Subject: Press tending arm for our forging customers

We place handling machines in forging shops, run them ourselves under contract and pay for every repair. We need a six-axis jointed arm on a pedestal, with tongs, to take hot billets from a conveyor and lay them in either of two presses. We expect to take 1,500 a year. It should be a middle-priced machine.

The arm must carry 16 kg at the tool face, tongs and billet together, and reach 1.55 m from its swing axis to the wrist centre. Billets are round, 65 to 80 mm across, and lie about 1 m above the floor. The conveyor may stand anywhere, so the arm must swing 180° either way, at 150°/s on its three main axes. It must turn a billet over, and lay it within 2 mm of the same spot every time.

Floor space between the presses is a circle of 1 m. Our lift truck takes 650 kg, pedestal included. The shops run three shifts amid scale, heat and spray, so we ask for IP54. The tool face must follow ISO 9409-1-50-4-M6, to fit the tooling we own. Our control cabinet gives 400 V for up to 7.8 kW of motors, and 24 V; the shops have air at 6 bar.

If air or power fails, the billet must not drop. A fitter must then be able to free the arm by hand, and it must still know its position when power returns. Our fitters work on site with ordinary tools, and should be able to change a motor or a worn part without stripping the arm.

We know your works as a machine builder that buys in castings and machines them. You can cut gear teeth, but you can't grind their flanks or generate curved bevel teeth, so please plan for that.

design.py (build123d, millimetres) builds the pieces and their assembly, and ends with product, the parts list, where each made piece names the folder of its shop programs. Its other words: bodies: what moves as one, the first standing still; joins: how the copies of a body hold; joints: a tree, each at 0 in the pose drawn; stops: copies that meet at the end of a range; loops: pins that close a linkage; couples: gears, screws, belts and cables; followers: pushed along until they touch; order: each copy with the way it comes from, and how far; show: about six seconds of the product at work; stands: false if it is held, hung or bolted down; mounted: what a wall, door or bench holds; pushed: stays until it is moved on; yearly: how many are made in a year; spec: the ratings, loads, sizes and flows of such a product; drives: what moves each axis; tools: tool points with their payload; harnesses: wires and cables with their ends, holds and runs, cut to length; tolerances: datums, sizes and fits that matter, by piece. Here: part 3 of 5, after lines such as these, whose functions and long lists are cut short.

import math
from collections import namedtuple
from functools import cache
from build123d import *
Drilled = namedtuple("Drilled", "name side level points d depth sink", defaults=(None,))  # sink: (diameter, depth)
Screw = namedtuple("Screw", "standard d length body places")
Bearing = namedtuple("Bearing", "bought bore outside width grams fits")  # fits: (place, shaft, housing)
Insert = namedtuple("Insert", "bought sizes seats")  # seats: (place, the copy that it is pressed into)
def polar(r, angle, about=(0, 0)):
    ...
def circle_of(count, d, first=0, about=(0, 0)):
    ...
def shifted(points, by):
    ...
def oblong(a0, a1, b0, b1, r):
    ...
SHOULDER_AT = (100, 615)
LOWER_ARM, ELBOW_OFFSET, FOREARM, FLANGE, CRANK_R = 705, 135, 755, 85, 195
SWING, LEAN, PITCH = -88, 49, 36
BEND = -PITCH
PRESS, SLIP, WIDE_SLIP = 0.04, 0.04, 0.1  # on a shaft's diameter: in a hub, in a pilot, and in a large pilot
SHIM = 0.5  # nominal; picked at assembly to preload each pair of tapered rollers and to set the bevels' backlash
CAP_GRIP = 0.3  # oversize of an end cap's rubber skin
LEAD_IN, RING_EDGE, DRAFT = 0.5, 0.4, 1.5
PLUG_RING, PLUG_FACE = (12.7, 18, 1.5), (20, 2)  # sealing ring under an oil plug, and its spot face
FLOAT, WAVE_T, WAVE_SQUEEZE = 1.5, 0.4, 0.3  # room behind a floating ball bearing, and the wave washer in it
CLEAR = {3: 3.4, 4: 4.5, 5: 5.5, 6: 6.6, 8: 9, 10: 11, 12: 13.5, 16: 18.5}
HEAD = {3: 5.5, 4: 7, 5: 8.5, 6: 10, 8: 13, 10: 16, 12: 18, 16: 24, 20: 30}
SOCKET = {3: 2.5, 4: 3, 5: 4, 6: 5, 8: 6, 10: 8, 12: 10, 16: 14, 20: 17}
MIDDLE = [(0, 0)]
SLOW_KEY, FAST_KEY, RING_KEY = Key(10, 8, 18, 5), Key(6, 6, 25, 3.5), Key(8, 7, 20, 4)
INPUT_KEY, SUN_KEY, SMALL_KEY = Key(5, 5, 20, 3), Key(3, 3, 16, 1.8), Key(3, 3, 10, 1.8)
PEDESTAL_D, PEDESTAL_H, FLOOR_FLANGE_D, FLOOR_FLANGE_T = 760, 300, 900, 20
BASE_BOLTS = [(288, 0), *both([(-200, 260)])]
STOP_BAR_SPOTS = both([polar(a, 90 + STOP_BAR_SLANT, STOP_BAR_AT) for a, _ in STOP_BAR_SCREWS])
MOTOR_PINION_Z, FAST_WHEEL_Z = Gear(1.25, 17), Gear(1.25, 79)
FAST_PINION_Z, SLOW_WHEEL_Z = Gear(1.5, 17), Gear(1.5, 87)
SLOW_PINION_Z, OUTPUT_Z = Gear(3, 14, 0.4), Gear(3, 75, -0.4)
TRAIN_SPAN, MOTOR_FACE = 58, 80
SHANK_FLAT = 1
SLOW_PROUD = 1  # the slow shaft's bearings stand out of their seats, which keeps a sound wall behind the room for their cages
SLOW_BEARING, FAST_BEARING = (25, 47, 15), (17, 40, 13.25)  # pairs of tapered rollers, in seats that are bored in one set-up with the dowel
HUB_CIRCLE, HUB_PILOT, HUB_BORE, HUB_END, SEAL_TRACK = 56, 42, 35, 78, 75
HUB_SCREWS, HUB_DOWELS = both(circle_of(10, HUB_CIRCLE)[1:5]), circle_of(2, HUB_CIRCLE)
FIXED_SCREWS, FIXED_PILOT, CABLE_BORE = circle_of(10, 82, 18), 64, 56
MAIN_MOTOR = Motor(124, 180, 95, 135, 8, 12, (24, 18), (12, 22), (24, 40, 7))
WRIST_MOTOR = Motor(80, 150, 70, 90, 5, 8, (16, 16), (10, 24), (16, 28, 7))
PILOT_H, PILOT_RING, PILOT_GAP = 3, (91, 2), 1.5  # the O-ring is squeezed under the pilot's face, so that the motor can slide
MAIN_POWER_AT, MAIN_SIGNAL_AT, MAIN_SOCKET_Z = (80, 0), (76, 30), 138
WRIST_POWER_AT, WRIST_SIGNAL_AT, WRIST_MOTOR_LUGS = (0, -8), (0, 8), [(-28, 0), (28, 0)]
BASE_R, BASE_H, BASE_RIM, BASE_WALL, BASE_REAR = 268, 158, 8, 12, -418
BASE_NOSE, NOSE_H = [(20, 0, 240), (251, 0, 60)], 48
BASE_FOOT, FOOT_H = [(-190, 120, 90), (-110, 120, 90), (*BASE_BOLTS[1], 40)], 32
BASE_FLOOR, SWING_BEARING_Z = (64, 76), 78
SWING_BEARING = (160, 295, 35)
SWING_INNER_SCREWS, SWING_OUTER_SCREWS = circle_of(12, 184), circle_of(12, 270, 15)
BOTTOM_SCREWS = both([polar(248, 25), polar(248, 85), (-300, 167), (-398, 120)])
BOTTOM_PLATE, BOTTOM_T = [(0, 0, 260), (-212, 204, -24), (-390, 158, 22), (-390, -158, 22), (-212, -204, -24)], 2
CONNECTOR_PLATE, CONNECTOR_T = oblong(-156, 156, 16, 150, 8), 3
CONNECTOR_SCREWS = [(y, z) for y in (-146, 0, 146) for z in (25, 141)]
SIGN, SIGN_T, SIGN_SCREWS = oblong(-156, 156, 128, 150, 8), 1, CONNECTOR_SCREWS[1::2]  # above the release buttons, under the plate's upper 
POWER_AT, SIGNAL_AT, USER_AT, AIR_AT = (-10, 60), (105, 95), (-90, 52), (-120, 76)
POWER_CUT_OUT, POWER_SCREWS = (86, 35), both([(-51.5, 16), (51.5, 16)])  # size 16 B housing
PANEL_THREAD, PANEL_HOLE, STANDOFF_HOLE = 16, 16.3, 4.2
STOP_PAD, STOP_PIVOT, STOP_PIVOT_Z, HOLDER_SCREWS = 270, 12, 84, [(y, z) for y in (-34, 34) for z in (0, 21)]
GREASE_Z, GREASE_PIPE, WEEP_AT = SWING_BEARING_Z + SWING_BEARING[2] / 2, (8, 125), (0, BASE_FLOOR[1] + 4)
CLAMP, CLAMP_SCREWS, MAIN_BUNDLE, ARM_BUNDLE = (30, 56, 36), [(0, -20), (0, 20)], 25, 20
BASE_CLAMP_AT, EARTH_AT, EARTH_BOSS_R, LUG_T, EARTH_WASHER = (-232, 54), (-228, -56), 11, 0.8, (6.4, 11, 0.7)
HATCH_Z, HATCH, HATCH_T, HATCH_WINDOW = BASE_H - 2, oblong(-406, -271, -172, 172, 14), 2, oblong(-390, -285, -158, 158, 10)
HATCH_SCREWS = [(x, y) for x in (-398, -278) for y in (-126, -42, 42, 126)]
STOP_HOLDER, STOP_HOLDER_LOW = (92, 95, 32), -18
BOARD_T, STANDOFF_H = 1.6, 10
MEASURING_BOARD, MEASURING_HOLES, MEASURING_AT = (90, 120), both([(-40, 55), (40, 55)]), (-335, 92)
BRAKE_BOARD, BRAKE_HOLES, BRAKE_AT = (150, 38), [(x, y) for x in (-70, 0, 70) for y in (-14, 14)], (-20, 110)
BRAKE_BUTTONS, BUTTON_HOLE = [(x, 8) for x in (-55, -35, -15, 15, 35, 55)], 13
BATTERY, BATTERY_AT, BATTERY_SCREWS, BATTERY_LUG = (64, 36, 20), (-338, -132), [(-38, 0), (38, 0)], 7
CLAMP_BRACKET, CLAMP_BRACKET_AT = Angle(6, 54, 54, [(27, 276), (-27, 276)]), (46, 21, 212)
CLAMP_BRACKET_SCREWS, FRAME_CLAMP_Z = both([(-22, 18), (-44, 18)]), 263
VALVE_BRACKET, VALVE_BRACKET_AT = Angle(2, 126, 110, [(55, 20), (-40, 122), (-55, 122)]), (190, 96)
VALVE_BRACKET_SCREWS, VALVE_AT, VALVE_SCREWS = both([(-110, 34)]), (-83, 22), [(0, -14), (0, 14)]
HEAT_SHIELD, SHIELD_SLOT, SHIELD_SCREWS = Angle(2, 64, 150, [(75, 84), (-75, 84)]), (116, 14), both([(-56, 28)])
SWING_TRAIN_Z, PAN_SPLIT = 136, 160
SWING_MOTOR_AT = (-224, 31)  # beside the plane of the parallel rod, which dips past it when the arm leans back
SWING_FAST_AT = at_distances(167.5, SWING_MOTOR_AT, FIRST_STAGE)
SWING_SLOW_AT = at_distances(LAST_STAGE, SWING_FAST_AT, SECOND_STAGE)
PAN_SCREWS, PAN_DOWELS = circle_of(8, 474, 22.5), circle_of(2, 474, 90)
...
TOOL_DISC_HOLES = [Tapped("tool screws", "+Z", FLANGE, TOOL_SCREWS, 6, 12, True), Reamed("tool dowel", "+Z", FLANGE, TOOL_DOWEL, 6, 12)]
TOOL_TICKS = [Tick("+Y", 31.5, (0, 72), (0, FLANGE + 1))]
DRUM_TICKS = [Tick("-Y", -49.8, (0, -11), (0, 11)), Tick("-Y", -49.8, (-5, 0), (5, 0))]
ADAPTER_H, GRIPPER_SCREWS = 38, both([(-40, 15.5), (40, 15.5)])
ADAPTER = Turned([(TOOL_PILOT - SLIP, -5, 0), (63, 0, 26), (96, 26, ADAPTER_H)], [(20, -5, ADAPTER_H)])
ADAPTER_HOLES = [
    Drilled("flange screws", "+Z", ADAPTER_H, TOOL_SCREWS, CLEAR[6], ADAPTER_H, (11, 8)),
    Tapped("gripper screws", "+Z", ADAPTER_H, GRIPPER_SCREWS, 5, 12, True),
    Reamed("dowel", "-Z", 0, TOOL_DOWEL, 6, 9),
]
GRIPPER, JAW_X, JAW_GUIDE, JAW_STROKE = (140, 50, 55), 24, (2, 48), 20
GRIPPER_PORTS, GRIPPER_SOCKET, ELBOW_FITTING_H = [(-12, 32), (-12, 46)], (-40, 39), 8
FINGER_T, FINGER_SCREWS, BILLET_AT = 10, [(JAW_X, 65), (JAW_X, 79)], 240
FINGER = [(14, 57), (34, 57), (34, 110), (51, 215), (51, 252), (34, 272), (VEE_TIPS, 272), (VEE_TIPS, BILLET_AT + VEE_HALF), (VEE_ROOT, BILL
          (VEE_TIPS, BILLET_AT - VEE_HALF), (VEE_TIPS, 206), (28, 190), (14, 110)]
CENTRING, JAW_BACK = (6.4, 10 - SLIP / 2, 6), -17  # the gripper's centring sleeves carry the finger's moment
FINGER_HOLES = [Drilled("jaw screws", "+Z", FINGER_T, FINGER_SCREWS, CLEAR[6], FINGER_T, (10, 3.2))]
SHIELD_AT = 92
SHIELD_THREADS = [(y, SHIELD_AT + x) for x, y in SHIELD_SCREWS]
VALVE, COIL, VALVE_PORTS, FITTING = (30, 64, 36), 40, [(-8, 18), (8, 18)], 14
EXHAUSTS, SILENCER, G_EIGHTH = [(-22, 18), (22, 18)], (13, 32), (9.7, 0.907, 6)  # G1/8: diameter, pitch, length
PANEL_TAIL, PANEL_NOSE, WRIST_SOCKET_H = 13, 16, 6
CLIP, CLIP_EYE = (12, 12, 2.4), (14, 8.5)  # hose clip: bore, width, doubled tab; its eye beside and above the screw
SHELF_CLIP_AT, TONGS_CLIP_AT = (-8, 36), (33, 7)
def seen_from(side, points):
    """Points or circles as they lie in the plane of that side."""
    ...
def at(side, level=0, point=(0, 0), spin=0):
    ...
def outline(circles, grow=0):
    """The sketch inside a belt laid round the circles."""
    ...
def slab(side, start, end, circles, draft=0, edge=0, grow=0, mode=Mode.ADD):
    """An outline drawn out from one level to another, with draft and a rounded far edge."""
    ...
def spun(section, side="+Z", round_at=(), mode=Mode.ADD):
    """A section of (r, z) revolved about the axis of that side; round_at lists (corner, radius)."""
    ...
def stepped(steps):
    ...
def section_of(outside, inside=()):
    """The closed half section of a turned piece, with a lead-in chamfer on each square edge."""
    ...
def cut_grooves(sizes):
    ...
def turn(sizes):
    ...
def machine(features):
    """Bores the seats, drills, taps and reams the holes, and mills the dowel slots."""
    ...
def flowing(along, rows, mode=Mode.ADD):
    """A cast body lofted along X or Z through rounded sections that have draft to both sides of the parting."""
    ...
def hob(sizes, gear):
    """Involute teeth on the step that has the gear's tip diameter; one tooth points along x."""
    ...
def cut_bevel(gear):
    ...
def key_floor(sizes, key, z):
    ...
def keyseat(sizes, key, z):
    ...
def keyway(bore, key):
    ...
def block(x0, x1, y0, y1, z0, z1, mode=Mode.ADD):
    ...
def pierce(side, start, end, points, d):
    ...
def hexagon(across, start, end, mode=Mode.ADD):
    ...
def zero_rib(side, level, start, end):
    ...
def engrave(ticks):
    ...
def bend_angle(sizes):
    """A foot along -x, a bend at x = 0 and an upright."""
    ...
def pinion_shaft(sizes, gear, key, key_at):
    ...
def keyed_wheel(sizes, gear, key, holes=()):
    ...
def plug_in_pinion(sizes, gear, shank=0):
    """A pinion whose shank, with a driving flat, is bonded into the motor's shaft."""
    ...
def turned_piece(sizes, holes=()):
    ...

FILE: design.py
# ======== Upper arm

def cast_arm_housing():
    with BuildPart() as housing:
        flowing("X", EAR_ROWS)
        slab("+Y", EAR_GAP - 5, EAR_FACE, [(*ELBOW_AT, EAR_R)], 4, edge=10)
        mirror(about=Plane.XZ)
        # Room for the lower arm's head and for the motors
        slab("+X", -EAR_R - 1, HEAD_ROOM, oblong(-EAR_GAP, EAR_GAP, -250, -76, 8), mode=Mode.SUBTRACT)
        block(-EAR_R - 1, HOUSING_SPLIT + 1, -EAR_GAP, EAR_FACE + 1, -99, 0, Mode.SUBTRACT)
        flowing("X", HOUSING_ROWS)
        # Tail that the parallel rod pulls on
        slab("-Y", -EAR_GAP - 3, 6 - EAR_FACE, [(*ELBOW_AT, 48), (*TAIL_AT, 29)], 3, edge=6)
        slab("+Y", -EAR_GAP - 3, PIN_FACE, [(*TAIL_AT, 27)], 8)
        slab("+Z", 50, VALVE_PAD_Z, VALVE_PAD, 3)
        for side, level in HOUSING_RIB_ENDS.items():
            slab(side, 0, level, HOUSING_RIB, DRAFT, edge=2)
        for spot in ELBOW_BUFFERS:
            slab("-Z", -45, ELBOW_BUFFER_Z, [(*spot, 21)], 3)
        slab("+X", HOUSING_SPLIT, GEAR_ROOM_END, GEAR_ROOM, mode=Mode.SUBTRACT)
        zero_rib("-Z", 1 - ELBOW_OFFSET - EAR_R, (0, EAR_GAP + 3), (0, EAR_GAP + 18))
        zero_rib("+Y", 75, (HOUSING_FRONT - 14, 0), (HOUSING_FRONT - 4, 0))
        spun(HOUSING_ROOM, "+X", [(corner, 6) for corner in HOUSING_ROOM[1:3]], Mode.SUBTRACT)
    return housing.part


def make_arm_housing():
    with BuildPart() as housing:
        add(cast_arm_housing())
        machine(HOUSING_HOLES + HOUSING_JIG_HOLES)
    return housing.part


def make_motor_plate():
    with BuildPart() as plate:
        slab("+X", WRIST_MOTOR_FACE, HOUSING_SPLIT, MOTOR_PLATE)
        machine(MOTOR_PLATE_HOLES)
    return plate.part

def make_shaft_cap():
    return turned_piece(SHAFT_CAP, SHAFT_CAP_HOLES)


def make_box_floor():
    with BuildPart() as floor:
        extrude(outline(BOX), BOX_FLOOR_T)
        pierce("+Z", 0, BOX_FLOOR_T, WRIST_MOTORS_AT, BOX_WINDOW)
        pierce("+Z", 0, BOX_FLOOR_T, BOX_FLOOR_SCREWS, CLEAR[5])
        pierce("+Z", 0, BOX_FLOOR_T, [BOX_GLAND], GLAND_HOLE)
        pierce("+Z", 0, BOX_FLOOR_T, [ARM_USER_AT, ARM_AIR_AT], PANEL_HOLE)
        machine(BOX_FLOOR_HOLES)
    return floor.part


def cast_rear_cover():
    plan = seen_from("-X", BOX)
    with BuildPart() as cover:
        slab("+Z", 0, BOX_DEPTH, plan, 2, edge=12)
        with BuildPart(mode=Mode.SUBTRACT):
            slab("+Z", 0, BOX_DEPTH - BOX_WALL, plan, 2, edge=7, grow=-BOX_WALL)
            for screw in seen_from("-X", BOX_SCREWS):
                slab("-Z", BOX_DEPTH, 0, [(*screw, SCREW_WELL / 2 + BOX_WALL)], 2, mode=Mode.SUBTRACT)
        for screw in seen_from("-X", BOX_SCREWS):
            slab("-Z", BOX_DEPTH, WELL_FLOOR, [(*screw, SCREW_WELL / 2)], 2, mode=Mode.SUBTRACT)
    return cover.part


def make_rear_cover():
    with BuildPart() as cover:
        add(cast_rear_cover())
        machine(REAR_COVER_HOLES)
    return cover.part


def make_valve_bracket():
    with BuildPart() as bracket:
        bend_angle(VALVE_BRACKET)
        pierce("+Z", 0, VALVE_BRACKET.t, VALVE_BRACKET_SCREWS, CLEAR[6])
        pierce("+Z", 0, VALVE_BRACKET.t, shifted(VALVE_SCREWS, VALVE_AT), CLEAR[4])
        pierce("+Z", 0, VALVE_BRACKET.t, [SHELF_CLIP_AT], CLEAR[5])
    return bracket.part


def make_roll_pinion():
    return plug_in_pinion(ROLL_PINION, ROLL_MOTOR_Z)


def make_bend_pinion():
    return plug_in_pinion(BEND_PINION, WRIST_PINION_Z)


def make_turn_pinion():
    return plug_in_pinion(TURN_PINION, WRIST_PINION_Z)


def make_roll_shaft():
    return pinion_shaft(ROLL_SHAFT, ROLL_PINION_Z, SMALL_KEY, ROLL_KEY_AT)


def make_roll_input_wheel():
    return keyed_wheel(ROLL_INPUT_WHEEL, ROLL_INPUT_Z, SMALL_KEY)


def make_roll_wheel():
    with BuildPart() as wheel:
        turn(ROLL_WHEEL)
        machine(ROLL_WHEEL_HOLES)
        hob(ROLL_WHEEL, ROLL_WHEEL_Z)
    return wheel.part


def make_bend_wheel():
    return keyed_wheel(BEND_WHEEL, BEND_WHEEL_Z, SMALL_KEY, BEND_WHEEL_HOLES)


def make_turn_wheel():
    return keyed_wheel(TURN_WHEEL, TURN_WHEEL_Z, SMALL_KEY, TURN_WHEEL_HOLES)


def make_drive_tube():
    with BuildPart() as tube:
        turn(DRIVE_TUBE)
        for size, z in zip(END_KEYS, TUBE_KEYS_AT):
            keyseat(DRIVE_TUBE, size, z)
    return tube.part


def make_drive_shaft():
    with BuildPart() as shaft:
        turn(DRIVE_SHAFT)
        for size, z in zip(END_KEYS, SHAFT_KEYS_AT):
            keyseat(DRIVE_SHAFT, size, z)
    return shaft.part


def make_forearm():
    with BuildPart() as forearm:
        spun(section_of(FOREARM_OUTSIDE, FOREARM_INSIDE), round_at=FOREARM_BLENDS)
        zero_rib(*FOREARM_MARK)
        machine(FOREARM_HOLES)
    return forearm.part


def make_bearing_disc():
    return turned_piece(BEARING_DISC)


# ======== Wrist and tongs

def cast_wrist_housing():
    scoop_end, scoop_half, scoop_floor = SCOOP
    with BuildPart() as housing:
        flowing("X", WRIST_ROWS)
        # Scoops that let the tool disc swing back, then the two round lobes
        for side, way in (("-Z", 1), ("+Z", -1)):
            slab(side, way * WRIST_HALF, way * scoop_floor, oblong(scoop_end, 30, -scoop_half - 2, scoop_half + 2, 20), 4, edge=6, mode=Mode.SUBTRACT)
        slab("+Z", scoop_floor, scoop_floor + SCOOP_BOSS_H, [SCOOP_BOSS], 10, edge=2)
        spun(WRIST_LOBES, "+Y", [(WRIST_LOBES[k], r) for k, r in ((1, 13), (2, 10), (5, 10), (6, 13))])
        # Slot for the tool shaft
        with BuildSketch(Plane.XZ):
            Polygon((0, 0), *(polar(2 * WRIST_R, SLOT_ANGLE * part) for part in (-1, -0.5, 0, 0.5, 1)), align=None)
            Circle(WRIST_R + 1, mode=Mode.INTERSECT)
        extrude(amount=WRIST_SLOT / 2, both=True, mode=Mode.SUBTRACT)
        # Rooms for the input gears and for the ring gear of axis 6
        slab("+X", WRIST_REAR, CARTRIDGE_FACE - 2, [(*point, 29.5) for point in PINIONS_AT], mode=Mode.SUBTRACT)
        slab("+X", WRIST_REAR, CARTRIDGE_FACE - 2, [(0, 0, 48)], mode=Mode.SUBTRACT)
        slab("+X", WRIST_REAR, -60, [(0, -22, 11), (0, 22, 11)], edge=5, mode=Mode.SUBTRACT)
        slab("-Y", -23, -58, [(0, 0, DRUM_RELIEF / 2)], edge=2, mode=Mode.SUBTRACT)
        zero_rib("+Z", WRIST_R + 0.5, (0, 24), (0, 36))
        slab("+Y", 70, WRIST_CLIP_FACE, [(*WRIST_CLIP_AT, 9), (WRIST_CLIP_AT[0], 0, 9)], 10)
    return housing.part


def make_wrist_housing():
    with BuildPart() as housing:
        add(cast_wrist_housing())
        machine(WRIST_HOLES)
    return housing.part


def make_tilt_housing():
    with BuildPart() as housing:
        turn(TILT_HOUSING)
        Cylinder(TILT_ROOM[0] / 2, TILT_ROOM[1], rotation=(0, 90, 0), mode=Mode.SUBTRACT)
        machine(TILT_HOLES)
        engrave(DRUM_TICKS)
    return housing.part


def make_side_cover():
    return turned_piece(SIDE_COVER, SIDE_COVER_HOLES)


def make_bearing_cap():
    return turned_piece(BEARING_CAP, BEARING_CAP_HOLES)


def make_cartridge():
    return turned_piece(CARTRIDGE, CARTRIDGE_HOLES)


def make_bend_sun():
    return keyed_wheel(BEND_SUN, SUN_Z, SUN_KEY)


def make_turn_sun():
    return keyed_wheel(TURN_SUN, SUN_Z, SUN_KEY)


def make_input_gear():
    return keyed_wheel(INPUT_GEAR, INPUT_Z, INPUT_KEY)


def bored_section(outside, bore):
    return section_of(outside, [(bore / 2, outside[0][1]), (bore / 2, outside[-1][1])])


BEVEL_PINION_SECTION = section_of(stepped(PINION_SHAFT.outside) + PINION_HEAD)
BEND_RING_SECTION = bored_section(RING_RIM, BEND_RING_BORE)
TURN_RING_SECTION = bored_section(stepped(TURN_RING_HUB) + RING_RIM, TURN_RING_BORE)
MITRE_SHAFT_SECTION = section_of(stepped(MITRE_SHAFT.outside) + MITRE_HEAD)
MITRE_WHEEL_SECTION = section_of(stepped(MITRE_WHEEL.outside) + MITRE_HEAD, stepped(MITRE_WHEEL.inside))


def make_bevel_pinion():
    with BuildPart() as pinion:
        spun(BEVEL_PINION_SECTION)
        keyseat(PINION_SHAFT, INPUT_KEY, INPUT_KEY_AT)
        cut_bevel(BEVEL_PINION_Z)
    return pinion.part


def make_bend_ring_gear():
    with BuildPart() as gear:
        spun(BEND_RING_SECTION)
        machine(BEND_RING_HOLES)
        cut_bevel(RING_Z)
    return gear.part


def make_bend_shim():
    with BuildPart() as ring:
        extrude(outline([(0, 0, DRUM_HUB / 2)]), SHIM)
        pierce("+Z", 0, SHIM, MIDDLE, BEND_RING_BORE + 0.5)
        pierce("+Z", 0, SHIM, RING_SCREWS, CLEAR[5])
    return ring.part


def make_turn_ring_gear():
    with BuildPart() as gear:
        spun(TURN_RING_SECTION)
        keyway(TURN_RING_BORE, RING_KEY)
        cut_bevel(RING_Z)
    return gear.part


def make_mitre_shaft():
    with BuildPart() as shaft:
        spun(MITRE_SHAFT_SECTION)
        keyseat(MITRE_SHAFT, RING_KEY, MITRE_KEY_AT)
        cut_bevel(MITRE_Z)
    return shaft.part


def make_mitre_wheel():
    with BuildPart() as wheel:
        spun(MITRE_WHEEL_SECTION)
        cut_grooves(MITRE_WHEEL)
        hexagon(*MITRE_HEXAGON, Mode.SUBTRACT)
        cut_bevel(MITRE_Z)
    return wheel.part


def make_tool_disc():
    with BuildPart() as disc:
        turn(TOOL_DISC)
        with BuildPart(mode=Mode.SUBTRACT):
            slab("+Z", MITRE_FLOOR, TOOL_HEXAGON_END, [(0, 0, MITRE_PILOT)])
            slab("+Z", MITRE_FLOOR, TOOL_HEXAGON_END, TOOL_HEXAGON, mode=Mode.SUBTRACT)
        machine(TOOL_DISC_HOLES)
        engrave(TOOL_TICKS)
    return disc.part


def make_mitre_spacer():
    return turned_piece(MITRE_SPACER)


def make_adapter():
    return turned_piece(ADAPTER, ADAPTER_HOLES)


def make_finger():
    with BuildPart() as finger:
        with BuildSketch() as plan:
            Polygon(*FINGER, align=None)
            fillet(plan.vertices(), 4)
        extrude(amount=FINGER_T)
        machine(FINGER_HOLES)
    return finger.part


def make_heat_shield():
    with BuildPart() as shield:
        bend_angle(HEAT_SHIELD)
        pierce("+Z", 0, HEAT_SHIELD.t, SHIELD_SCREWS, CLEAR[5])
        with BuildSketch(Plane.YZ):
            with Locations((0, GRIPPER[1] / 2 + HEAT_SHIELD.t)):
                RectangleRounded(*SHIELD_SLOT, 2)
        extrude(amount=2 * HEAT_SHIELD.t, mode=Mode.SUBTRACT)
    return shield.part


# ======== Bought parts, to their catalogue sizes

def shank(d, length):
    tip = min(0.12 * d, 0.6)
    return [(0, -length), (d / 2 - tip, -length), (d / 2, tip - length), (d / 2, 0)]


@cache
def screw(standard, d, length):
    with BuildPart() as part:
        if standard == "ISO4762":
            r = HEAD[d] / 2
            spun([*shank(d, length), (r, 0), (r, 0.9 * d), (0.9 * r, d), (0, d)])
            hexagon(SOCKET[d], 0.45 * d, d, Mode.SUBTRACT)
        elif standard == "ISO7380":
            r, high, key = {3: (2.85, 1.65, 2), 4: (3.8, 2.2, 2.5), 5: (4.75, 2.75, 3), 6: (5.25, 3.3, 4)}[d]
            spun([*shank(d, length), (r, 0), (r, 0.15 * high), (0.9 * r, 0.4 * high), (0.5 * r, high), (0, high)])
            hexagon(key, 0.35 * high, high, Mode.SUBTRACT)
        else:
            spun([*shank(d, length), (0, 0)])
            hexagon(1.5 * d, 0, 0.625 * d)
    return part.part


@cache
def sleeve(bore, outside, width):
    with BuildPart() as part:
        spun([(bore / 2, 0), (outside / 2, 0), (outside / 2, width), (bore / 2, width)])
    return part.part


@cache
def friction_shim(bore, outside, thickness, holes):
    with BuildPart() as part:
        add(sleeve(bore, outside, thickness))
        pierce("+Z", 0, thickness, holes, CLEAR[10])
    return part.part


def o_ring(bore, cord):
    with BuildPart() as ring:
        Torus((bore + cord) / 2, cord / 2)
    return ring.part


def nut(d, across, high):
    with BuildPart() as part:
        hexagon(across, 0, high)
        pierce("+Z", 0, high, MIDDLE, d)
    return part.part


def revolved(section):
    with BuildPart() as part:
        spun(section)
    return part.part


@cache
def dowel(d, length):
    return revolved([(0, 0), (0.4 * d, 0), (d / 2, d / 10), (d / 2, length - d / 10), (0.4 * d, length), (0, length)])


def raceway(r, race, width):
    return [(r, 0.2 * width), (r - 0.4 * race, 0.35 * width), (r - 0.4 * race, 0.65 * width), (r, 0.8 * width)]


@cache
def inner_ring(bore, outside, width):
    race = 0.16 * (outside - bore)
    r = bore / 2 + race
    return revolved([(bore / 2, RING_EDGE), (bore / 2 + RING_EDGE, 0), (r, 0), *raceway(r, race, width), (r, width), (bore / 2 + RING_EDGE, width), (bore / 2, width - RING_EDGE)])


@cache
def outer_ring(bore, outside, width):
    """With its rolling elements and cage, which stand back from the faces."""
    race = 0.16 * (outside - bore)
    cage, rim, r = bore / 2 + race + 0.03, outside / 2 - race, outside / 2
    return revolved([(cage, 0.3), (rim, 0.3), (rim, 0), (r - RING_EDGE, 0), (r, RING_EDGE), (r, width - RING_EDGE), (r - RING_EDGE, width),
                     (rim, width), (rim, width - 0.3), (cage, width - 0.3), *raceway(cage, race, width)[::-1]])


def make_swing_bearing_inner():
    bore, _, width = SWING_BEARING
    with BuildPart() as ring:
        spun([(bore / 2, 0), (112, 0), (112, 11), (118.5, width / 2), (112, width - 11), (112, width), (bore / 2, width)])
        machine([Drilled("screw holes", "-Z", 0, SWING_INNER_SCREWS, CLEAR[10], width, (17.5, 11))])
    return ring.part


def make_swing_bearing_outer():
    _, outside, width = SWING_BEARING
    with BuildPart() as ring:
        spun([(112.05, 0), (outside / 2, 0), (outside / 2, width), (112.05, width), (112.05, width - 11), (118.55, width / 2), (112.05, 11)])
        pierce("+Z", 0, width, SWING_OUTER_SCREWS, 10)
        pierce("+X", -outside / 2, 8 - outside / 2, [(0, width / 2)], 6)
    return ring.part


@cache
def lip_seal(bore, outside, width):
    a, b = bore / 2, outside / 2
    return revolved([(a + 1, 0), (b, 0), (b, width), (b - 1.2, width), (b - 1.2, 1.5), (a + 2, 1.5), (a + 2, width - 1), (a + 1, width - 1), (a, width - 2)])


@cache
def end_cap(outside, width):
    r = (outside + CAP_GRIP) / 2
    return revolved([(0, width - 1.5), (r - 1.5, width - 1.5), (r - 1.5, 0), (r, 0), (r, width - 0.5), (r - 0.5, width), (0, width)])


@cache
def parallel_key(width, height, length, depth):
    with BuildPart() as part:
        slab("+X", 0, height, [(0, way * (length - width) / 2, width / 2) for way in (-1, 1)])
    return part.part


def circlip(groove, outside, thickness):
    with BuildPart() as part:
        add(sleeve(groove, outside, thickness))
        block(0, outside, -1, 1, 0, thickness, Mode.SUBTRACT)
    return part.part


def drum_seal(bore):
    """Its rubber core lifts the ring a little over the bore's size."""
    under, width = DRUM_GROOVE
    return revolved([((bore - under) / 2, -0.45 * width), (bore / 2 + 0.3, -0.3 * width), (bore / 2 + 0.3, 0.3 * width), ((bore - under) / 2, 0.45 * width)])


def make_v_ring():
    return revolved(shifted([(0, 3), (2, 3), (5.5, -0.3), (6.5, 0.5), (3, 4), (6.5, 4), (6.5, TURNTABLE_EDGE - BASE_H), (0, TURNTABLE_EDGE - BASE_H)], (V_RING_R, BASE_H)))


@cache
def wave_washer(bore, outside):
    middle, rise = (bore + outside) / 4, FLOAT + WAVE_SQUEEZE - WAVE_T
    wave = [(middle * k / 4, (rise * (1 + math.cos(math.pi * k / 4)) - WAVE_SQUEEZE) / 2) for k in range(-6, 7)]
    with BuildPart() as washer:
        with BuildSketch(Plane.XZ):
            with BuildLine():
                under, over = Spline(*wave), Spline(*shifted(wave, (0, WAVE_T)))
                for end in (0, 1):
                    Line(under @ end, over @ end)
            make_face()
        extrude(amount=outside, both=True)
        Cylinder(outside / 2, 4 * FLOAT, mode=Mode.INTERSECT)
        Cylinder(bore / 2, 4 * FLOAT, mode=Mode.SUBTRACT)
    return washer.part


def make_pinion_nut():
    _, outside, high = PINION_NUT
    with BuildPart() as part:
        add(sleeve(*PINION_NUT))
        with PolarLocations(outside / 2, 4):
            Box(4, 4, 3 * high, mode=Mode.SUBTRACT)
    return part.part


def make_grease_nipple():
    d, length = GREASE_PIPE
    with BuildPart() as nipple:
        spun([*shank(6, 6), (d / 2, 0), (d / 2, length), *shifted([(2, 0), (2, 7), (3.25, 9), (2, 12), (0, 12)], (0, length))])
        hexagon(9, length - 3, length + 4)
    return nipple.part


def make_silencer():
    d, length = SILENCER
    return revolved([*shank(G_EIGHTH[0], G_EIGHTH[2]), (d / 2, 0), (d / 2, length - 1), (d / 2 - 1, length), (0, length)])


def rotor_steps(motor):
    """Shaft, magnet core, brake disc and resolver rotor."""
    d, step = motor.nose[0], motor.length / 20
    return [(d, -motor.nose[1], 3 * step), (0.52 * motor.square, 3 * step, 12 * step), (d, 12 * step, 14.5 * step),
            (0.6 * motor.square, 14.5 * step, 15 * step), (d, 15 * step, 17 * step), (1.4 * d, 17 * step, 18.5 * step)]


def rotor(motor):
    steps, (d, length), nose = rotor_steps(motor), motor.shank, motor.nose[1]
    with BuildPart() as part:
        spun([(0, steps[0][1]), *stepped(steps), (0, steps[-1][2])])
        with BuildSketch(Plane.XY.offset(-nose)):
            Circle(d / 2)
            with Locations((d - SHANK_FLAT, 0)):
                Rectangle(d, d, mode=Mode.SUBTRACT)
        extrude(amount=length + 1, mode=Mode.SUBTRACT)
    return part.part


def motor_case(motor):
    """Flange, stator housing, brake housing and resolver cap, fluted for the flange screws."""
    half, length = motor.square / 2, motor.length
    slab("-Z", 0, -PILOT_H, [(0, 0, (motor.pilot - SLIP) / 2)])
    slab("+Z", 0, motor.flange, oblong(-half, half, -half, half, half / 4))
    for start, end, grow, edge in ((0, 0.66, -2, 0), (0.66, 0.67, -3, 0), (0.67, 0.85, -2, 0), (0.85, 1, 0, half / 10)):
        slab("+Z", start * length, end * length, oblong(-half, half, -half, half, 0.6 * half), edge=edge, grow=grow)
    holes = circle_of(4, motor.circle, 45)
    pierce("+Z", 0, motor.flange, holes, CLEAR[motor.screw])
    pierce("+Z", motor.flange, length, holes, HEAD[motor.screw] + 5)
    room = [(d + 0.06, start, end) if d == motor.nose[0] else (d + 1, start - 0.3, end + 0.3) for d, start, end in rotor_steps(motor)]
    for d, start, end in [*room, (motor.seal[1], -PILOT_H, motor.seal[2] - PILOT_H)]:
        pierce("+Z", start, end, MIDDLE, d)


def make_main_motor():
    with BuildPart() as motor:
        motor_case(MAIN_MOTOR)
        for (x, y), r, d in ((MAIN_POWER_AT, 15, 23), (MAIN_SIGNAL_AT, 10, 12)):
            slab("+Z", MAIN_SOCKET_Z + 16, MAIN_MOTOR.length - 2, [(50, y / 2, r), (x, y, r)], edge=5)
            slab("+Z", MAIN_SOCKET_Z, MAIN_SOCKET_Z + 16, [(x, y, d / 2)])
    return motor.part


def make_wrist_motor():
    back = WRIST_MOTOR.length
    with BuildPart() as motor:
        motor_case(WRIST_MOTOR)
        pierce("-Z", back, back - 10, WRIST_MOTOR_LUGS, 5)
        for (x, y), a, b in ((WRIST_POWER_AT, 5, 5), (WRIST_SIGNAL_AT, 9, 4)):
            block(x - a, x + a, y - b, y + b, back, back + WRIST_SOCKET_H)
    return motor.part


def make_power_socket():
    a, b = POWER_CUT_OUT[0] / 2, POWER_CUT_OUT[1] / 2
    with BuildPart() as socket:
        slab("+Z", 0, 7, oblong(-57, 57, -22, 22, 4))
        slab("+Z", 7, 28, oblong(-a, a, -b, b, 3), grow=3.5, edge=1)
        slab("-Z", 28, 18, oblong(-a, a, -b, b, 3), mode=Mode.SUBTRACT)
        slab("-Z", 0, -PANEL_TAIL, oblong(-a, a, -b, b, 4), grow=-1)
        pierce("+Z", 0, 7, POWER_SCREWS, 4)
    return socket.part


def panel_fitting(d):
    with BuildPart() as part:
        spun([(0, -PANEL_TAIL), *stepped([(PANEL_THREAD, -PANEL_TAIL, 0), (d, 0, PANEL_NOSE)]), (4, PANEL_NOSE), (4, 5), (0, 5)])
        hexagon(19, 0, 4)
    return part.part


def cable_clamp(bore, far_hole):
    """Two halves that are screwed together round the harness; far_hole: in the half that lies away from the wall."""
    along, across, high = CLAMP
    with BuildPart() as clamp:
        slab("+Z", 0, high, oblong(-along / 2, along / 2, -across / 2, across / 2, 3))
        pierce("+X", -along / 2, along / 2, [(0, high / 2)], bore)
        pierce("+Z", 0, high / 2, CLAMP_SCREWS, CLEAR[6])
        pierce("+Z", high / 2, high, CLAMP_SCREWS, far_hole)
    return clamp.part


def grommet(wall, hole=GLAND_HOLE, bores=((0, ARM_BUNDLE),)):
    with BuildPart() as part:
        spun([(0, -4), *stepped([(hole + 5, -4, 0), (hole, 0, wall), (hole + 5, wall, wall + 4)]), (0, wall + 4)])
        for x, d in bores:
            pierce("+Z", -4, wall + 4, [(x, 0)], d)
    return part.part

def make_hose_clip():
    """A rubber-lined band round the hoses, which run along x; its screw is the origin."""
    bore, width, tab = CLIP
    with BuildPart() as clip:
        slab("+X", -width / 2, width / 2, [(*CLIP_EYE, CLIP_EYE[1])])
        slab("+Z", 0, tab, oblong(-width / 2, width / 2, -width / 2, CLIP_EYE[0] + 3, 2))
        pierce("+X", -width / 2, width / 2, [CLIP_EYE], bore)
        pierce("+Z", 0, tab, MIDDLE, CLEAR[5])
    return clip.part


def make_release_sign():
    with BuildPart() as sign:
        extrude(outline(SIGN), SIGN_T)
        pierce("+Z", 0, SIGN_T, SIGN_SCREWS, CLEAR[5])
    return sign.part


def make_button_boot():
    r, inside = BUTTON_HOLE / 2, CONNECTOR_T + 1
    return revolved([(0, -2), (r - 1, -2), (r + 1.5, -1), (r + 1.5, 0), (r, 0), (r, CONNECTOR_T), (r + 0.6, CONNECTOR_T), (r, inside), (r - 1.5, inside), (r - 1.5, -1), (2, -1), (2, 0), (0, 0)])


def stud_buffer(d, high, stud, length):
    with BuildPart() as buffer:
        spun([*shank(stud, length), (d / 2, 0), (d / 2, high), (0, high)], round_at=[((d / 2, high), 4)])
    return buffer.part


def make_arm_buffer():
    length, width, high = ARM_BUFFER
    with BuildPart() as buffer:
        slab("+Z", 0, high, oblong(-length / 2, length / 2, -width / 2, width / 2, 8), 5, edge=4)
        machine([Drilled("screw holes", "+Z", high, ARM_BUFFER_SCREWS, CLEAR[6], high, (12, high - 5))])
    return buffer.part


def make_oil_plug():
    with BuildPart() as plug:
        spun([*shank(12, 12), (8.5, 0), (8.5, 3), (0, 3)])
        hexagon(6, -4, 3, Mode.SUBTRACT)
    return plug.part


def make_battery():
    length, width, high = BATTERY
    with BuildPart() as battery:
        slab("+Z", 0, high, oblong(-length / 2, length / 2, -width / 2, width / 2, 4), edge=3)
        slab("+Z", 0, BATTERY_LUG, [(*point, 6) for point in BATTERY_SCREWS])
        pierce("+Z", 0, BATTERY_LUG, BATTERY_SCREWS, CLEAR[3])
    return battery.part


def make_valve():
    width, length, high = VALVE
    with BuildPart() as valve:
        slab("+Z", 0, high, oblong(-width / 2, width / 2, -length / 2, length / 2, 2))
        slab("-Y", -length / 2, -length / 2 - COIL, oblong(-11, 11, 3, high - 2, 3), edge=2)
        pierce("+Z", 0, high, VALVE_SCREWS, CLEAR[4])
        for point in VALVE_PORTS:
            slab("-X", -width / 2, -width / 2 - FITTING, [(*point, 6)], edge=1)
        slab("+X", width / 2, width / 2 + FITTING, [(0, high / 2, 7)], edge=1)
        pierce("-X", width / 2, width / 2 - 8, EXHAUSTS, G_EIGHTH[0])
    return valve.part


def jaw_guide(x0, x1, play, mode=Mode.ADD):
    top = GRIPPER[2]
    block(x0, x1, play - 10, 10 - play, top - 13 + play, top - 6 - play, mode)
    block(x0, x1, play - 6, 6 - play, top - 7, top + 0.5, mode)


def make_gripper():
    length, width, high = GRIPPER
    with BuildPart() as body:
        slab("+Z", 0, high, oblong(-length / 2, length / 2, -width / 2, width / 2, 4))
        for ends in ((JAW_GUIDE[0], JAW_GUIDE[1] + JAW_STROKE), (-JAW_GUIDE[1] - JAW_STROKE, -JAW_GUIDE[0])):
            jaw_guide(*ends, 0, Mode.SUBTRACT)
        machine([Drilled("screw holes", "+Z", high, GRIPPER_SCREWS, CLEAR[5], high, (9.2, high - 20))])
        pierce("+Y", -width / 2, 10 - width / 2, SHIELD_THREADS, 5)
        slab("+Y", width / 2, width / 2 + WRIST_SOCKET_H, [(*GRIPPER_SOCKET, 4)])
        pierce("-Y", width / 2, width / 2 - 10, [TONGS_CLIP_AT], 5)
        for x, z in GRIPPER_PORTS:
            slab("+Y", width / 2, width / 2 + FITTING, [(x, z, 6)], edge=1)
            slab("+X", x, x + FITTING, [(width / 2 + ELBOW_FITTING_H, z, 4.8)], edge=1)
    return body.part


def make_gripper_jaw():
    top = GRIPPER[2] + 0.5
    with BuildPart() as jaw:
        jaw_guide(*JAW_GUIDE, 0.03)
        block(JAW_X - 10, JAW_X + 10, JAW_BACK, FINGER_T / 2, top, FINGER[0][1])
        block(JAW_X - 10, JAW_X + 10, JAW_BACK, -FINGER_T / 2, top, SHIELD_AT - 5)
        pierce("+Y", JAW_BACK, 0, FINGER_SCREWS, 6)
        pierce("+Y", -(FINGER_T + CENTRING[2]) / 2, 0, FINGER_SCREWS, 10)
    return jaw.part


# ======== Places

BASE = Pos(0, 0, PEDESTAL_H) * Rot(0, 0, -90)
FRAME = BASE * Rot(0, 0, SWING)
SHOULDER = FRAME * Pos(SHOULDER_AT[0], 0, SHOULDER_AT[1])
LOWER = SHOULDER * Rot(0, LEAN, 0)
CRANK = SHOULDER * Rot(0, PITCH, 0)
ROD = CRANK * Pos(-CRANK_R, 0, 0) * Rot(0, LEAN - PITCH, 0)
ELBOW = LOWER * Pos(0, 0, LOWER_ARM) * Rot(0, PITCH - LEAN, 0)
UPPER = ELBOW * Pos(0, 0, ELBOW_OFFSET)
WRIST = UPPER * Pos(FOREARM, 0, 0)
TILT = WRIST * Rot(0, BEND, 0)
ALONG_ARM, DRUM, TOOL = UPPER * at("+X"), TILT * at("+Y"), TILT * at("+X")
TONGS = TOOL * Pos(0, 0, FLANGE + ADAPTER_H)
JAWS = [TONGS, TONGS * Rot(0, 0, 180)]


def up(place, z):
    return place * Pos(0, 0, z)


def meshed(place, gear, mate_place, mate, contact=None):
    """The place, turned about its axis until a gap of its gear faces a tooth of the mate."""
    contact = contact or (place.position + mate_place.position) / 2
    own, other = (math.degrees(math.atan2(p.Y, p.X)) for p in ((q.inverse() * Pos(contact)).position for q in (place, mate_place)))
    turns = -1 if Plane(place).z_dir.dot(Plane(mate_place).z_dir) < -0.9 else 1
    return place * Rot(0, 0, own + (180 + turns * other * mate.teeth) / gear.teeth)


# Main gear trains, in the order of axes 1, 2, 3
TRAINS = [up(FRAME, SWING_TRAIN_Z), FRAME * at("+Y", TRAIN_Y, SHOULDER_AT, -CASE_ANGLE), FRAME * at("-Y", -TRAIN_Y, SHOULDER_AT, CASE_ANGLE)]
OUTPUTS = [up(BASE, SWING_TRAIN_Z), LOWER * at("+Y", TRAIN_Y), CRANK * at("-Y", -TRAIN_Y)]
SLOW = [meshed(t * Pos(*p), SLOW_PINION_Z, mate, OUTPUT_Z) for t, p, mate in zip(TRAINS, (SWING_SLOW_AT, SLOW_AT, SLOW_AT), OUTPUTS)]
FAST = [meshed(t * Pos(*p), FAST_PINION_Z, mate, SLOW_WHEEL_Z) for t, p, mate in zip(TRAINS, (SWING_FAST_AT, FAST_AT, FAST_AT), SLOW)]
MOTORS = [t * Pos(*p, MOTOR_FACE) for t, p in zip(TRAINS, (SWING_MOTOR_AT, MOTOR_AT, MOTOR_AT))]
ROTORS = [meshed(motor, MOTOR_PINION_Z, mate, FAST_WHEEL_Z) for motor, mate in zip(MOTORS, FAST)]
ELBOW_PINS = [LOWER * at(side, 0, (0, LOWER_ARM)) for side in ("+Y", "-Y")]
ROD_PINS = [link * at("+Y", 0, (-CRANK_R, 0)) for link in (CRANK, ELBOW)]

# Wrist gears, from the tool back to the motors of axes 4, 5, 6
RING_R, PINION_R, MITRE_R = (gear.module * gear.teeth / 2 for gear in (RING_Z, BEVEL_PINION_Z, MITRE_Z))
MITRE_TIMING = 8 * 360 / MITRE_Z.teeth  # brings the teeth of both suns in line, so that the wrist slides on
MITRE = meshed(DRUM, MITRE_Z, TOOL, MITRE_Z, (TILT * Pos(-MITRE_R, -MITRE_R, 0)).position) * Rot(0, 0, MITRE_TIMING)
RINGS = [TILT * at("-Y", PINION_Y), up(MITRE, -PINION_Y)]
CARTRIDGES = [WRIST * at("+X", 0, point) for point in PINIONS_AT]
BEVELS = [meshed(c, BEVEL_PINION_Z, ring, RING_Z, (c * Pos(way * PINION_R, 0, -RING_R)).position) for c, ring, way in zip(CARTRIDGES, RINGS, (1, -1))]
INPUTS = [up(BEVELS[0], INPUT_KEY_AT), up(BEVELS[1], INPUT_KEY_AT) * Rot(180, 0, 0)]
TUBE, SHAFT = (meshed(ALONG_ARM, SUN_Z, mate, INPUT_Z) for mate in INPUTS)
ROLL = meshed(ALONG_ARM * Pos(*ROLL_SHAFT_AT), ROLL_PINION_Z, ALONG_ARM, ROLL_WHEEL_Z)
WRIST_PINIONS = [meshed(ALONG_ARM * Pos(*point), *pair) for point, pair in zip(WRIST_MOTORS_AT, (
    (ROLL_MOTOR_Z, ROLL, ROLL_INPUT_Z), (WRIST_PINION_Z, TUBE, BEND_WHEEL_Z), (WRIST_PINION_Z, SHAFT, TURN_WHEEL_Z)))]
WRIST_MOTORS = [UPPER * at("-X", WRIST_MOTOR_FACE, point) for point in WRIST_MOTORS_AT]

# Plates, brackets and clamps
BOTTOM = up(BASE, BASE_RIM - BOTTOM_T)
PANEL = BASE * at("+X", BASE_REAR - CONNECTOR_T)
MEASURING = BOTTOM * Pos(*MEASURING_AT, STANDOFF_H)
PACK = BOTTOM * Pos(*BATTERY_AT, STANDOFF_H)
BRAKES = PANEL * Pos(*BRAKE_AT, STANDOFF_H + BOARD_T) * Rot(0, 180, 0)
STOP = BASE * at("+X", STOP_PAD, (0, STOP_PIVOT_Z))
LID_PLACE = up(FRAME, BRIDGE_TOP)
GLAND = LID_PLACE * Pos(*LID_GLAND, HOOD_H - LID_T)
CLAMP_STAND = FRAME * Pos(*CLAMP_BRACKET_AT) * Rot(0, 0, 180)
CLAMPS = [BASE * at("-Z", BASE_CLAMP_AT[1], (BASE_CLAMP_AT[0], 0)), CLAMP_STAND * at("+X", 2 * CLAMP_BRACKET.t, (0, FRAME_CLAMP_Z), 90),
          LOWER * at("+X", ARM_CLAMP_PAD[1], ARM_CLAMP_AT, 90)]
EARTHS = [BASE * at("-Z", BASE_CLAMP_AT[1], EARTH_AT), LOWER * at("-X", ARM_EARTH_PAD[1], ARM_EARTH_AT)]  # milled faces, kept free of paint
BOX_FLOOR = UPPER * at("+X", BOX_FACE - BOX_FLOOR_T)
VALVE_SHELF = UPPER * Plane((*VALVE_BRACKET_AT, VALVE_PAD_Z + VALVE_BRACKET.t), x_dir=(0, 1, 0), z_dir=(0, 0, -1)).location
VALVE_PLACE = VALVE_SHELF * Pos(*VALVE_AT) * Rot(0, 180, 0)
SHIELD = TONGS * Plane((0, -GRIPPER[1] / 2 - HEAT_SHIELD.t, SHIELD_AT), x_dir=(0, 0, 1), z_dir=(0, 1, 0)).location
CLIPS = [VALVE_SHELF * at("-Z", 0, SHELF_CLIP_AT), WRIST * at("+Y", WRIST_CLIP_FACE, WRIST_CLIP_AT), TONGS * at("+Y", GRIPPER[1] / 2, TONGS_CLIP_AT, -90)]
SOCKETS = [PANEL * at("-Z", 0, SIGNAL_AT), PANEL * at("-Z", 0, USER_AT), BOX_FLOOR * Pos(*ARM_USER_AT, BOX_FLOOR_T)]
UNIONS = [PANEL * at("-Z", 0, AIR_AT), BOX_FLOOR * Pos(*ARM_AIR_AT, BOX_FLOOR_T)]
WAYS = [FRAME * at("-X", BRIDGE[0][0] - BRIDGE[0][2], REAR_WAY), FRAME * at("+Y", CASE_OUTER, SIDE_WAY, 180), FRAME * at("-Y", -CASE_OUTER, SIDE_WAY),
        FRAME * at("-Y", CASE_INNER - WAY_WALL, INNER_WAY, 180), FRAME * at("+Y", WAY_WALL - CASE_INNER, INNER_WAY)]
PANEL_NUTS = [place * at("-Z", -wall) for place, wall in zip(SOCKETS + UNIONS, (CONNECTOR_T, CONNECTOR_T, BOX_FLOOR_T, CONNECTOR_T, BOX_FLOOR_T))]


def spots(place, side, level, points):
    return [place * at(side, level, point) for point in points]


def flange_screws(places, motor):
    return [spot for place in places for spot in spots(place, "+Z", motor.flange, circle_of(4, motor.circle, 45))]


# Fillers of axes 1 to 3, drains of axes 2 and 3, grease ports of the upper arm and the wrist; all but the first, which stands above the oil, on machined faces
PLUGS = [FRAME * Pos(*FRAME_PLUG, FRAME_PLUG_Z), *(t * Pos(*COVER_PLUG, MOTOR_FACE - 1 - PLUG_FACE[1]) for t in TRAINS[1:]), *spots(FRAME, "-X", DRAIN_FACE + PLUG_FACE[1], DRAINS),
         UPPER * at("-X", WRIST_MOTOR_FACE, PLATE_PLUG), WRIST * at("+Y", WRIST_HALF, SIDE_PLUG)]

# Cap screws are class 12.9. All screws but the earth screws go in with threadlocker, and the hub screws' heads are sealed with it
CAP, BUTTON, HEXAGON = "ISO4762", "ISO7380", "ISO4017"
SCREWS = {
    "Base bolt": Screw(HEXAGON, 16, 60, "base", spots(BASE, "+Z", FOOT_H + 2, BASE_BOLTS[1:])),
    "Nose bolt": Screw(HEXAGON, 16, 80, "base", spots(BASE, "+Z", NOSE_H + 3, BASE_BOLTS[:1])),
    "Stop bar screw": Screw(CAP, 8, 20, "base", spots(BASE, "+Z", 8, STOP_BAR_SPOTS)),
    "Outer ring screw": Screw(CAP, 10, 35, "base", spots(BASE, "-Z", BASE_FLOOR[0] + 1, SWING_OUTER_SCREWS)),
    "Fixed gear screw": Screw(CAP, 10, 25, "base", spots(BASE, "-Z", 69, FIXED_SCREWS)),
    "Bottom screw": Screw(BUTTON, 5, 10, "base", spots(BOTTOM, "-Z", 0, BOTTOM_SCREWS)),
    "Panel screw": Screw(BUTTON, 5, 12, "base", spots(PANEL, "-Z", 0, CONNECTOR_SCREWS[::2]) + spots(PANEL, "-Z", -SIGN_T, SIGN_SCREWS)),
    "Socket screw": Screw(BUTTON, 4, 10, "base", spots(PANEL, "+Z", CONNECTOR_T, shifted(POWER_SCREWS, POWER_AT))),
    "Battery screw": Screw(BUTTON, 3, 12, "base", spots(PACK, "+Z", BATTERY_LUG, BATTERY_SCREWS)),
    "Hatch screw": Screw(BUTTON, 5, 10, "base", spots(BASE, "+Z", HATCH_Z + HATCH_T, HATCH_SCREWS)),
    "Earth screw": Screw(CAP, 6, 10, "base", [up(EARTHS[0], LUG_T + EARTH_WASHER[2])]),
    "Arm earth screw": Screw(CAP, 6, 10, "lower arm", [up(EARTHS[1], LUG_T + EARTH_WASHER[2])]),
    "Board screw": Screw(BUTTON, 3, 6, "base", spots(MEASURING, "+Z", BOARD_T, MEASURING_HOLES) + spots(BRAKES, "-Z", 0, BRAKE_HOLES)),
    "Stop holder screw": Screw(CAP, 10, 35, "base", spots(STOP, "+Z", STOP_HOLDER[2] - 11, HOLDER_SCREWS)),
    "Inner ring screw": Screw(CAP, 10, 35, "frame", spots(FRAME, "-Z", SWING_BEARING_Z + 11, SWING_INNER_SCREWS)),
    "Pan screw": Screw(CAP, 10, 25, "frame", spots(FRAME, "-Z", 150, PAN_SCREWS)),
    "Cover screw": Screw(CAP, 8, 25, "frame", [spot for t in TRAINS[1:] for spot in spots(t, "+Z", TRAIN_SPAN + COVER_T - 2, COVER_SCREWS)]),
    "Main motor screw": Screw(CAP, 8, 25, "frame", flange_screws(MOTORS, MAIN_MOTOR)),
    "Stop screw": Screw(CAP, 20, 80, "frame", spots(FRAME, "-Y", CASE_INNER - BUFFER[2], SHOULDER_BUFFERS)),
    "Lid screw": Screw(BUTTON, 5, 12, "frame", spots(FRAME, "+Z", BRIDGE_TOP + LID_T, LID_SCREWS)),
    "Clamp bracket screw": Screw(CAP, 6, 12, "frame", spots(CLAMP_STAND, "+Z", CLAMP_BRACKET.t, CLAMP_BRACKET_SCREWS)),
    "Base clamp screw": Screw(CAP, 6, 45, "base", spots(CLAMPS[0], "+Z", CLAMP[2], CLAMP_SCREWS)),
    "Frame clamp screw": Screw(CAP, 6, 45, "frame", spots(CLAMPS[1], "+Z", CLAMP[2], CLAMP_SCREWS)),
    "Arm clamp screw": Screw(CAP, 6, 50, "lower arm", spots(CLAMPS[2], "-Z", ARM_CLAMP_PAD[0] - ARM_CLAMP_PAD[1] - CLAMP_PLATE[2], CLAMP_SCREWS)),
    "Arm buffer screw": Screw(CAP, 6, 16, "lower arm", spots(LOWER * at("+X", ARM_BUFFER_AT[0], (0, ARM_BUFFER_AT[1])), "+Z", 5, ARM_BUFFER_SCREWS)),
    "Arm hub screw": Screw(CAP, 10, 130, "lower arm", spots(OUTPUTS[1], "+Z", HUB_END, HUB_SCREWS)),
    "Crank hub screw": Screw(CAP, 10, 130, "crank", spots(OUTPUTS[2], "+Z", HUB_END, HUB_SCREWS)),
    "Elbow screw": Screw(CAP, 12, 65, "lower arm", [up(pin, 101) for pin in ELBOW_PINS]),
    "Crank pin screw": Screw(CAP, 8, 75, "crank", [up(ROD_PINS[0], ROD_BEARING_Y[1] + PIN_WASHER[2])]),
    "Tail pin screw": Screw(CAP, 8, 75, "upper arm", [up(ROD_PINS[1], ROD_BEARING_Y[1] + PIN_WASHER[2])]),
    "Motor plate screw": Screw(CAP, 6, 20, "upper arm", spots(UPPER, "-X", WRIST_MOTOR_FACE + 7, PLATE_SCREWS)),
    "Shaft cap screw": Screw(CAP, 3, 10, "upper arm", spots(ALONG_ARM, "-Z", SHAFT_CAP_FACE, SHAFT_CAP_SCREWS)),
    "Wrist motor screw": Screw(CAP, 5, 16, "upper arm", flange_screws(WRIST_MOTORS, WRIST_MOTOR)),
    "Box floor screw": Screw(BUTTON, 5, 12, "upper arm", spots(BOX_FLOOR, "-Z", 0, BOX_FLOOR_SCREWS)),
    "Rear cover screw": Screw(CAP, 5, 12, "upper arm", spots(BOX_FLOOR, "-Z", -WELL_FLOOR, BOX_SCREWS)),
    "Valve bracket screw": Screw(BUTTON, 6, 12, "upper arm", spots(VALVE_SHELF, "-Z", 0, VALVE_BRACKET_SCREWS)),
    "Valve screw": Screw(CAP, 4, 45, "upper arm", spots(VALVE_PLACE, "+Z", VALVE[2], VALVE_SCREWS)),
    "Roll wheel screw": Screw(CAP, 6, 25, "forearm", spots(ALONG_ARM, "-Z", 22, ROLL_SCREWS)),
    "Wrist screw": Screw(CAP, 6, 30, "forearm", spots(ALONG_ARM, "-Z", 575, WRIST_SCREWS)),
    "Cartridge screw": Screw(CAP, 4, 16, "forearm", [spot for c in CARTRIDGES for spot in spots(c, "-Z", CARTRIDGE_BACK, CARTRIDGE_SCREWS)]),
    "Side cover screw": Screw(CAP, 4, 12, "forearm", spots(WRIST, "+Y", SIDE_FACE + 3, SIDE_SCREWS)),
    "Bearing cap screw": Screw(CAP, 4, 12, "forearm", spots(WRIST, "-Y", -CAP_FACE - 3, CAP_SCREWS)),
    "Ring gear screw": Screw(CAP, 5, 16, "tilt", spots(RINGS[0], "-Z", -16, RING_SCREWS)),
    "Draw screw": Screw(CAP, 6, 40, "tool", [up(TOOL, -2)]),
    "Adapter screw": Screw(CAP, 6, 40, "tool", spots(TONGS, "+Z", -8, TOOL_SCREWS)),
    "Gripper screw": Screw(CAP, 5, 30, "tool", spots(TONGS, "+Z", 20, GRIPPER_SCREWS)),
    "Shield screw": Screw(BUTTON, 5, 10, "tool", spots(SHIELD, "-Z", 0, SHIELD_SCREWS)),
    **{f"{name} clip screw": Screw(BUTTON, 5, 10, body, [up(place, CLIP[2])]) for name, body, place in zip(("Shelf", "Wrist", "Tongs"), ("upper arm", "forearm", "tool"), CLIPS)},
    "Left finger screw": Screw(CAP, 6, 20, "left jaw", spots(JAWS[0], "+Y", FINGER_T / 2, FINGER_SCREWS)),
    "Right finger screw": Screw(CAP, 6, 20, "right jaw", spots(JAWS[1], "+Y", FINGER_T / 2, FINGER_SCREWS)),
}


def in_cases(places, name, width, proud=0):
    walls = [("Gear pan-1", "Frame-1"), ("Frame-1", "Gear cover-1"), ("Frame-1", "Gear cover-2")]
    return [(up(place, z), f"{name} shaft-{k + 1}", wall) for k, place in enumerate(places) for z, wall in zip((proud - width, TRAIN_SPAN - proud), walls[k])]


BEARINGS = {
    "32005": Bearing("tapered roller bearing 32005 X, 25x47x15", *SLOW_BEARING, 115, in_cases(SLOW, "Slow", SLOW_BEARING[2], SLOW_PROUD)),
    "30203": Bearing("tapered roller bearing 30203, 17x40x13.25", *FAST_BEARING, 80, in_cases(FAST, "Fast", FAST_BEARING[2])),
    "32916": Bearing("tapered roller bearing 32916, 80x110x20", 80, 110, 20, 540, [
        *((up(OUTPUTS[k], z), f"Output gear-{k}", wall) for k in (1, 2) for z, wall in ((-2, "Frame-1"), (TRAIN_SPAN, f"Gear cover-{k}"))),
        *((up(ALONG_ARM, x), "Forearm-1", "Arm housing-1") for x in (36, 228))]),
    "61820": Bearing("sealed ball bearing 61820-2RS, 100x125x13", 100, 125, 13, 310, [(up(OUTPUTS[2], -43), "Bearing carrier-1", "Lower arm-1")]),
    "32006": Bearing("tapered roller bearing 32006 X, 30x55x17", 30, 55, 17, 170, [
        *((up(pin, ELBOW_BEARING_Y), f"Elbow pin-{k}", "Arm housing-1") for k, pin in enumerate(ELBOW_PINS, 1)), (up(DRUM, -41), "Mitre shaft-1", "Tilt housing-1")]),
    "22205": Bearing("sealed spherical roller bearing BS2-2205-2RS, 25x52x23", PIN_D, 52, 23, 260, [
        (up(pin, ROD_BEARING_Y[0]), f"Rod pin-{k}", "Parallel rod-1") for k, pin in enumerate(ROD_PINS, 1)]),
    "6001": Bearing("BEARING 6001", 12, 28, 8, 22, [(up(ROLL, -36), "Roll shaft-1", "Motor plate-1"), (up(ROLL, GEAR_ROOM_END), "Roll shaft-1", "Arm housing-1")]),
    "608": Bearing("BEARING 608", 8, 22, 7, 12, [(up(ALONG_ARM, SHAFT_BEARING_X[0]), "Drive shaft-1", "Motor plate-1")]),
    "30202": Bearing("tapered roller bearing 30202, 15x35x11.75", 15, 35, TAPER_W, 55, [
        (up(c, z), f"Bevel pinion-{k}", f"Cartridge-{k}") for k, c in enumerate(CARTRIDGES, 1) for z in (CARTRIDGE_BACK, CARTRIDGE_NOSE - TAPER_W)]),
    "6805": Bearing("BEARING 6805", 25, 37, 7, 22, [(up(ALONG_ARM, 33), "Drive tube-1", "Roll wheel-1"), (up(ALONG_ARM, 578), "Drive tube-1", "Bearing disc-1")]),
    "32004": Bearing("tapered roller bearing 32004 X, 20x42x15", 20, 42, 15, 100, [(up(DRUM, 38), "Side cover-1", "Tilt housing-1")]),
    "RB4010": Bearing("crossed roller bearing RB4010, 40x65x10", *RING_BEARING, 160, [(up(DRUM, RING_BEARING_Y), "Turn ring gear-1", "Wrist housing-1")]),
    "6804": Bearing("BEARING 6804", 20, 32, 7, 18, [(up(TOOL, 32), "Tool disc-1", "Tilt housing-1")]),
    "6002": Bearing("BEARING 6002", 15, 32, 9, 30, [(up(TOOL, MITRE_BEARING_X[0]), "Mitre wheel-1", "Tilt housing-1")]),
}


def key_seat(place, sizes, key, z, shaft):
    return place * Pos(key_floor(sizes, key, z), 0, z), shaft


def seats(places, host):
    return [(place, host) for place in places]


def seal(*sizes, at_seats):
    return Insert("radial shaft seal {}x{}x{} FKM".format(*sizes), sizes, at_seats)


def key(sizes, *at_seats):
    return Insert("parallel key DIN 6885 A {}x{}x{}".format(*sizes), sizes, at_seats)


def shim(bore, outside, *at_seats):
    return Insert(f"shim washer DIN 988 {bore}x{outside}x{SHIM}", (bore + WIDE_SLIP, outside, SHIM), at_seats)


def coated_shim(sizes, holes, *at_seats):
    return Insert("diamond-coated steel friction shim {}x{}x{}".format(*sizes), (*sizes, tuple(holes)), at_seats)


def wave(bore, outside, *at_seats):
    return Insert(f"wave spring washer for a ball bearing {bore}x{outside}x{WAVE_T}", (bore, outside), at_seats)
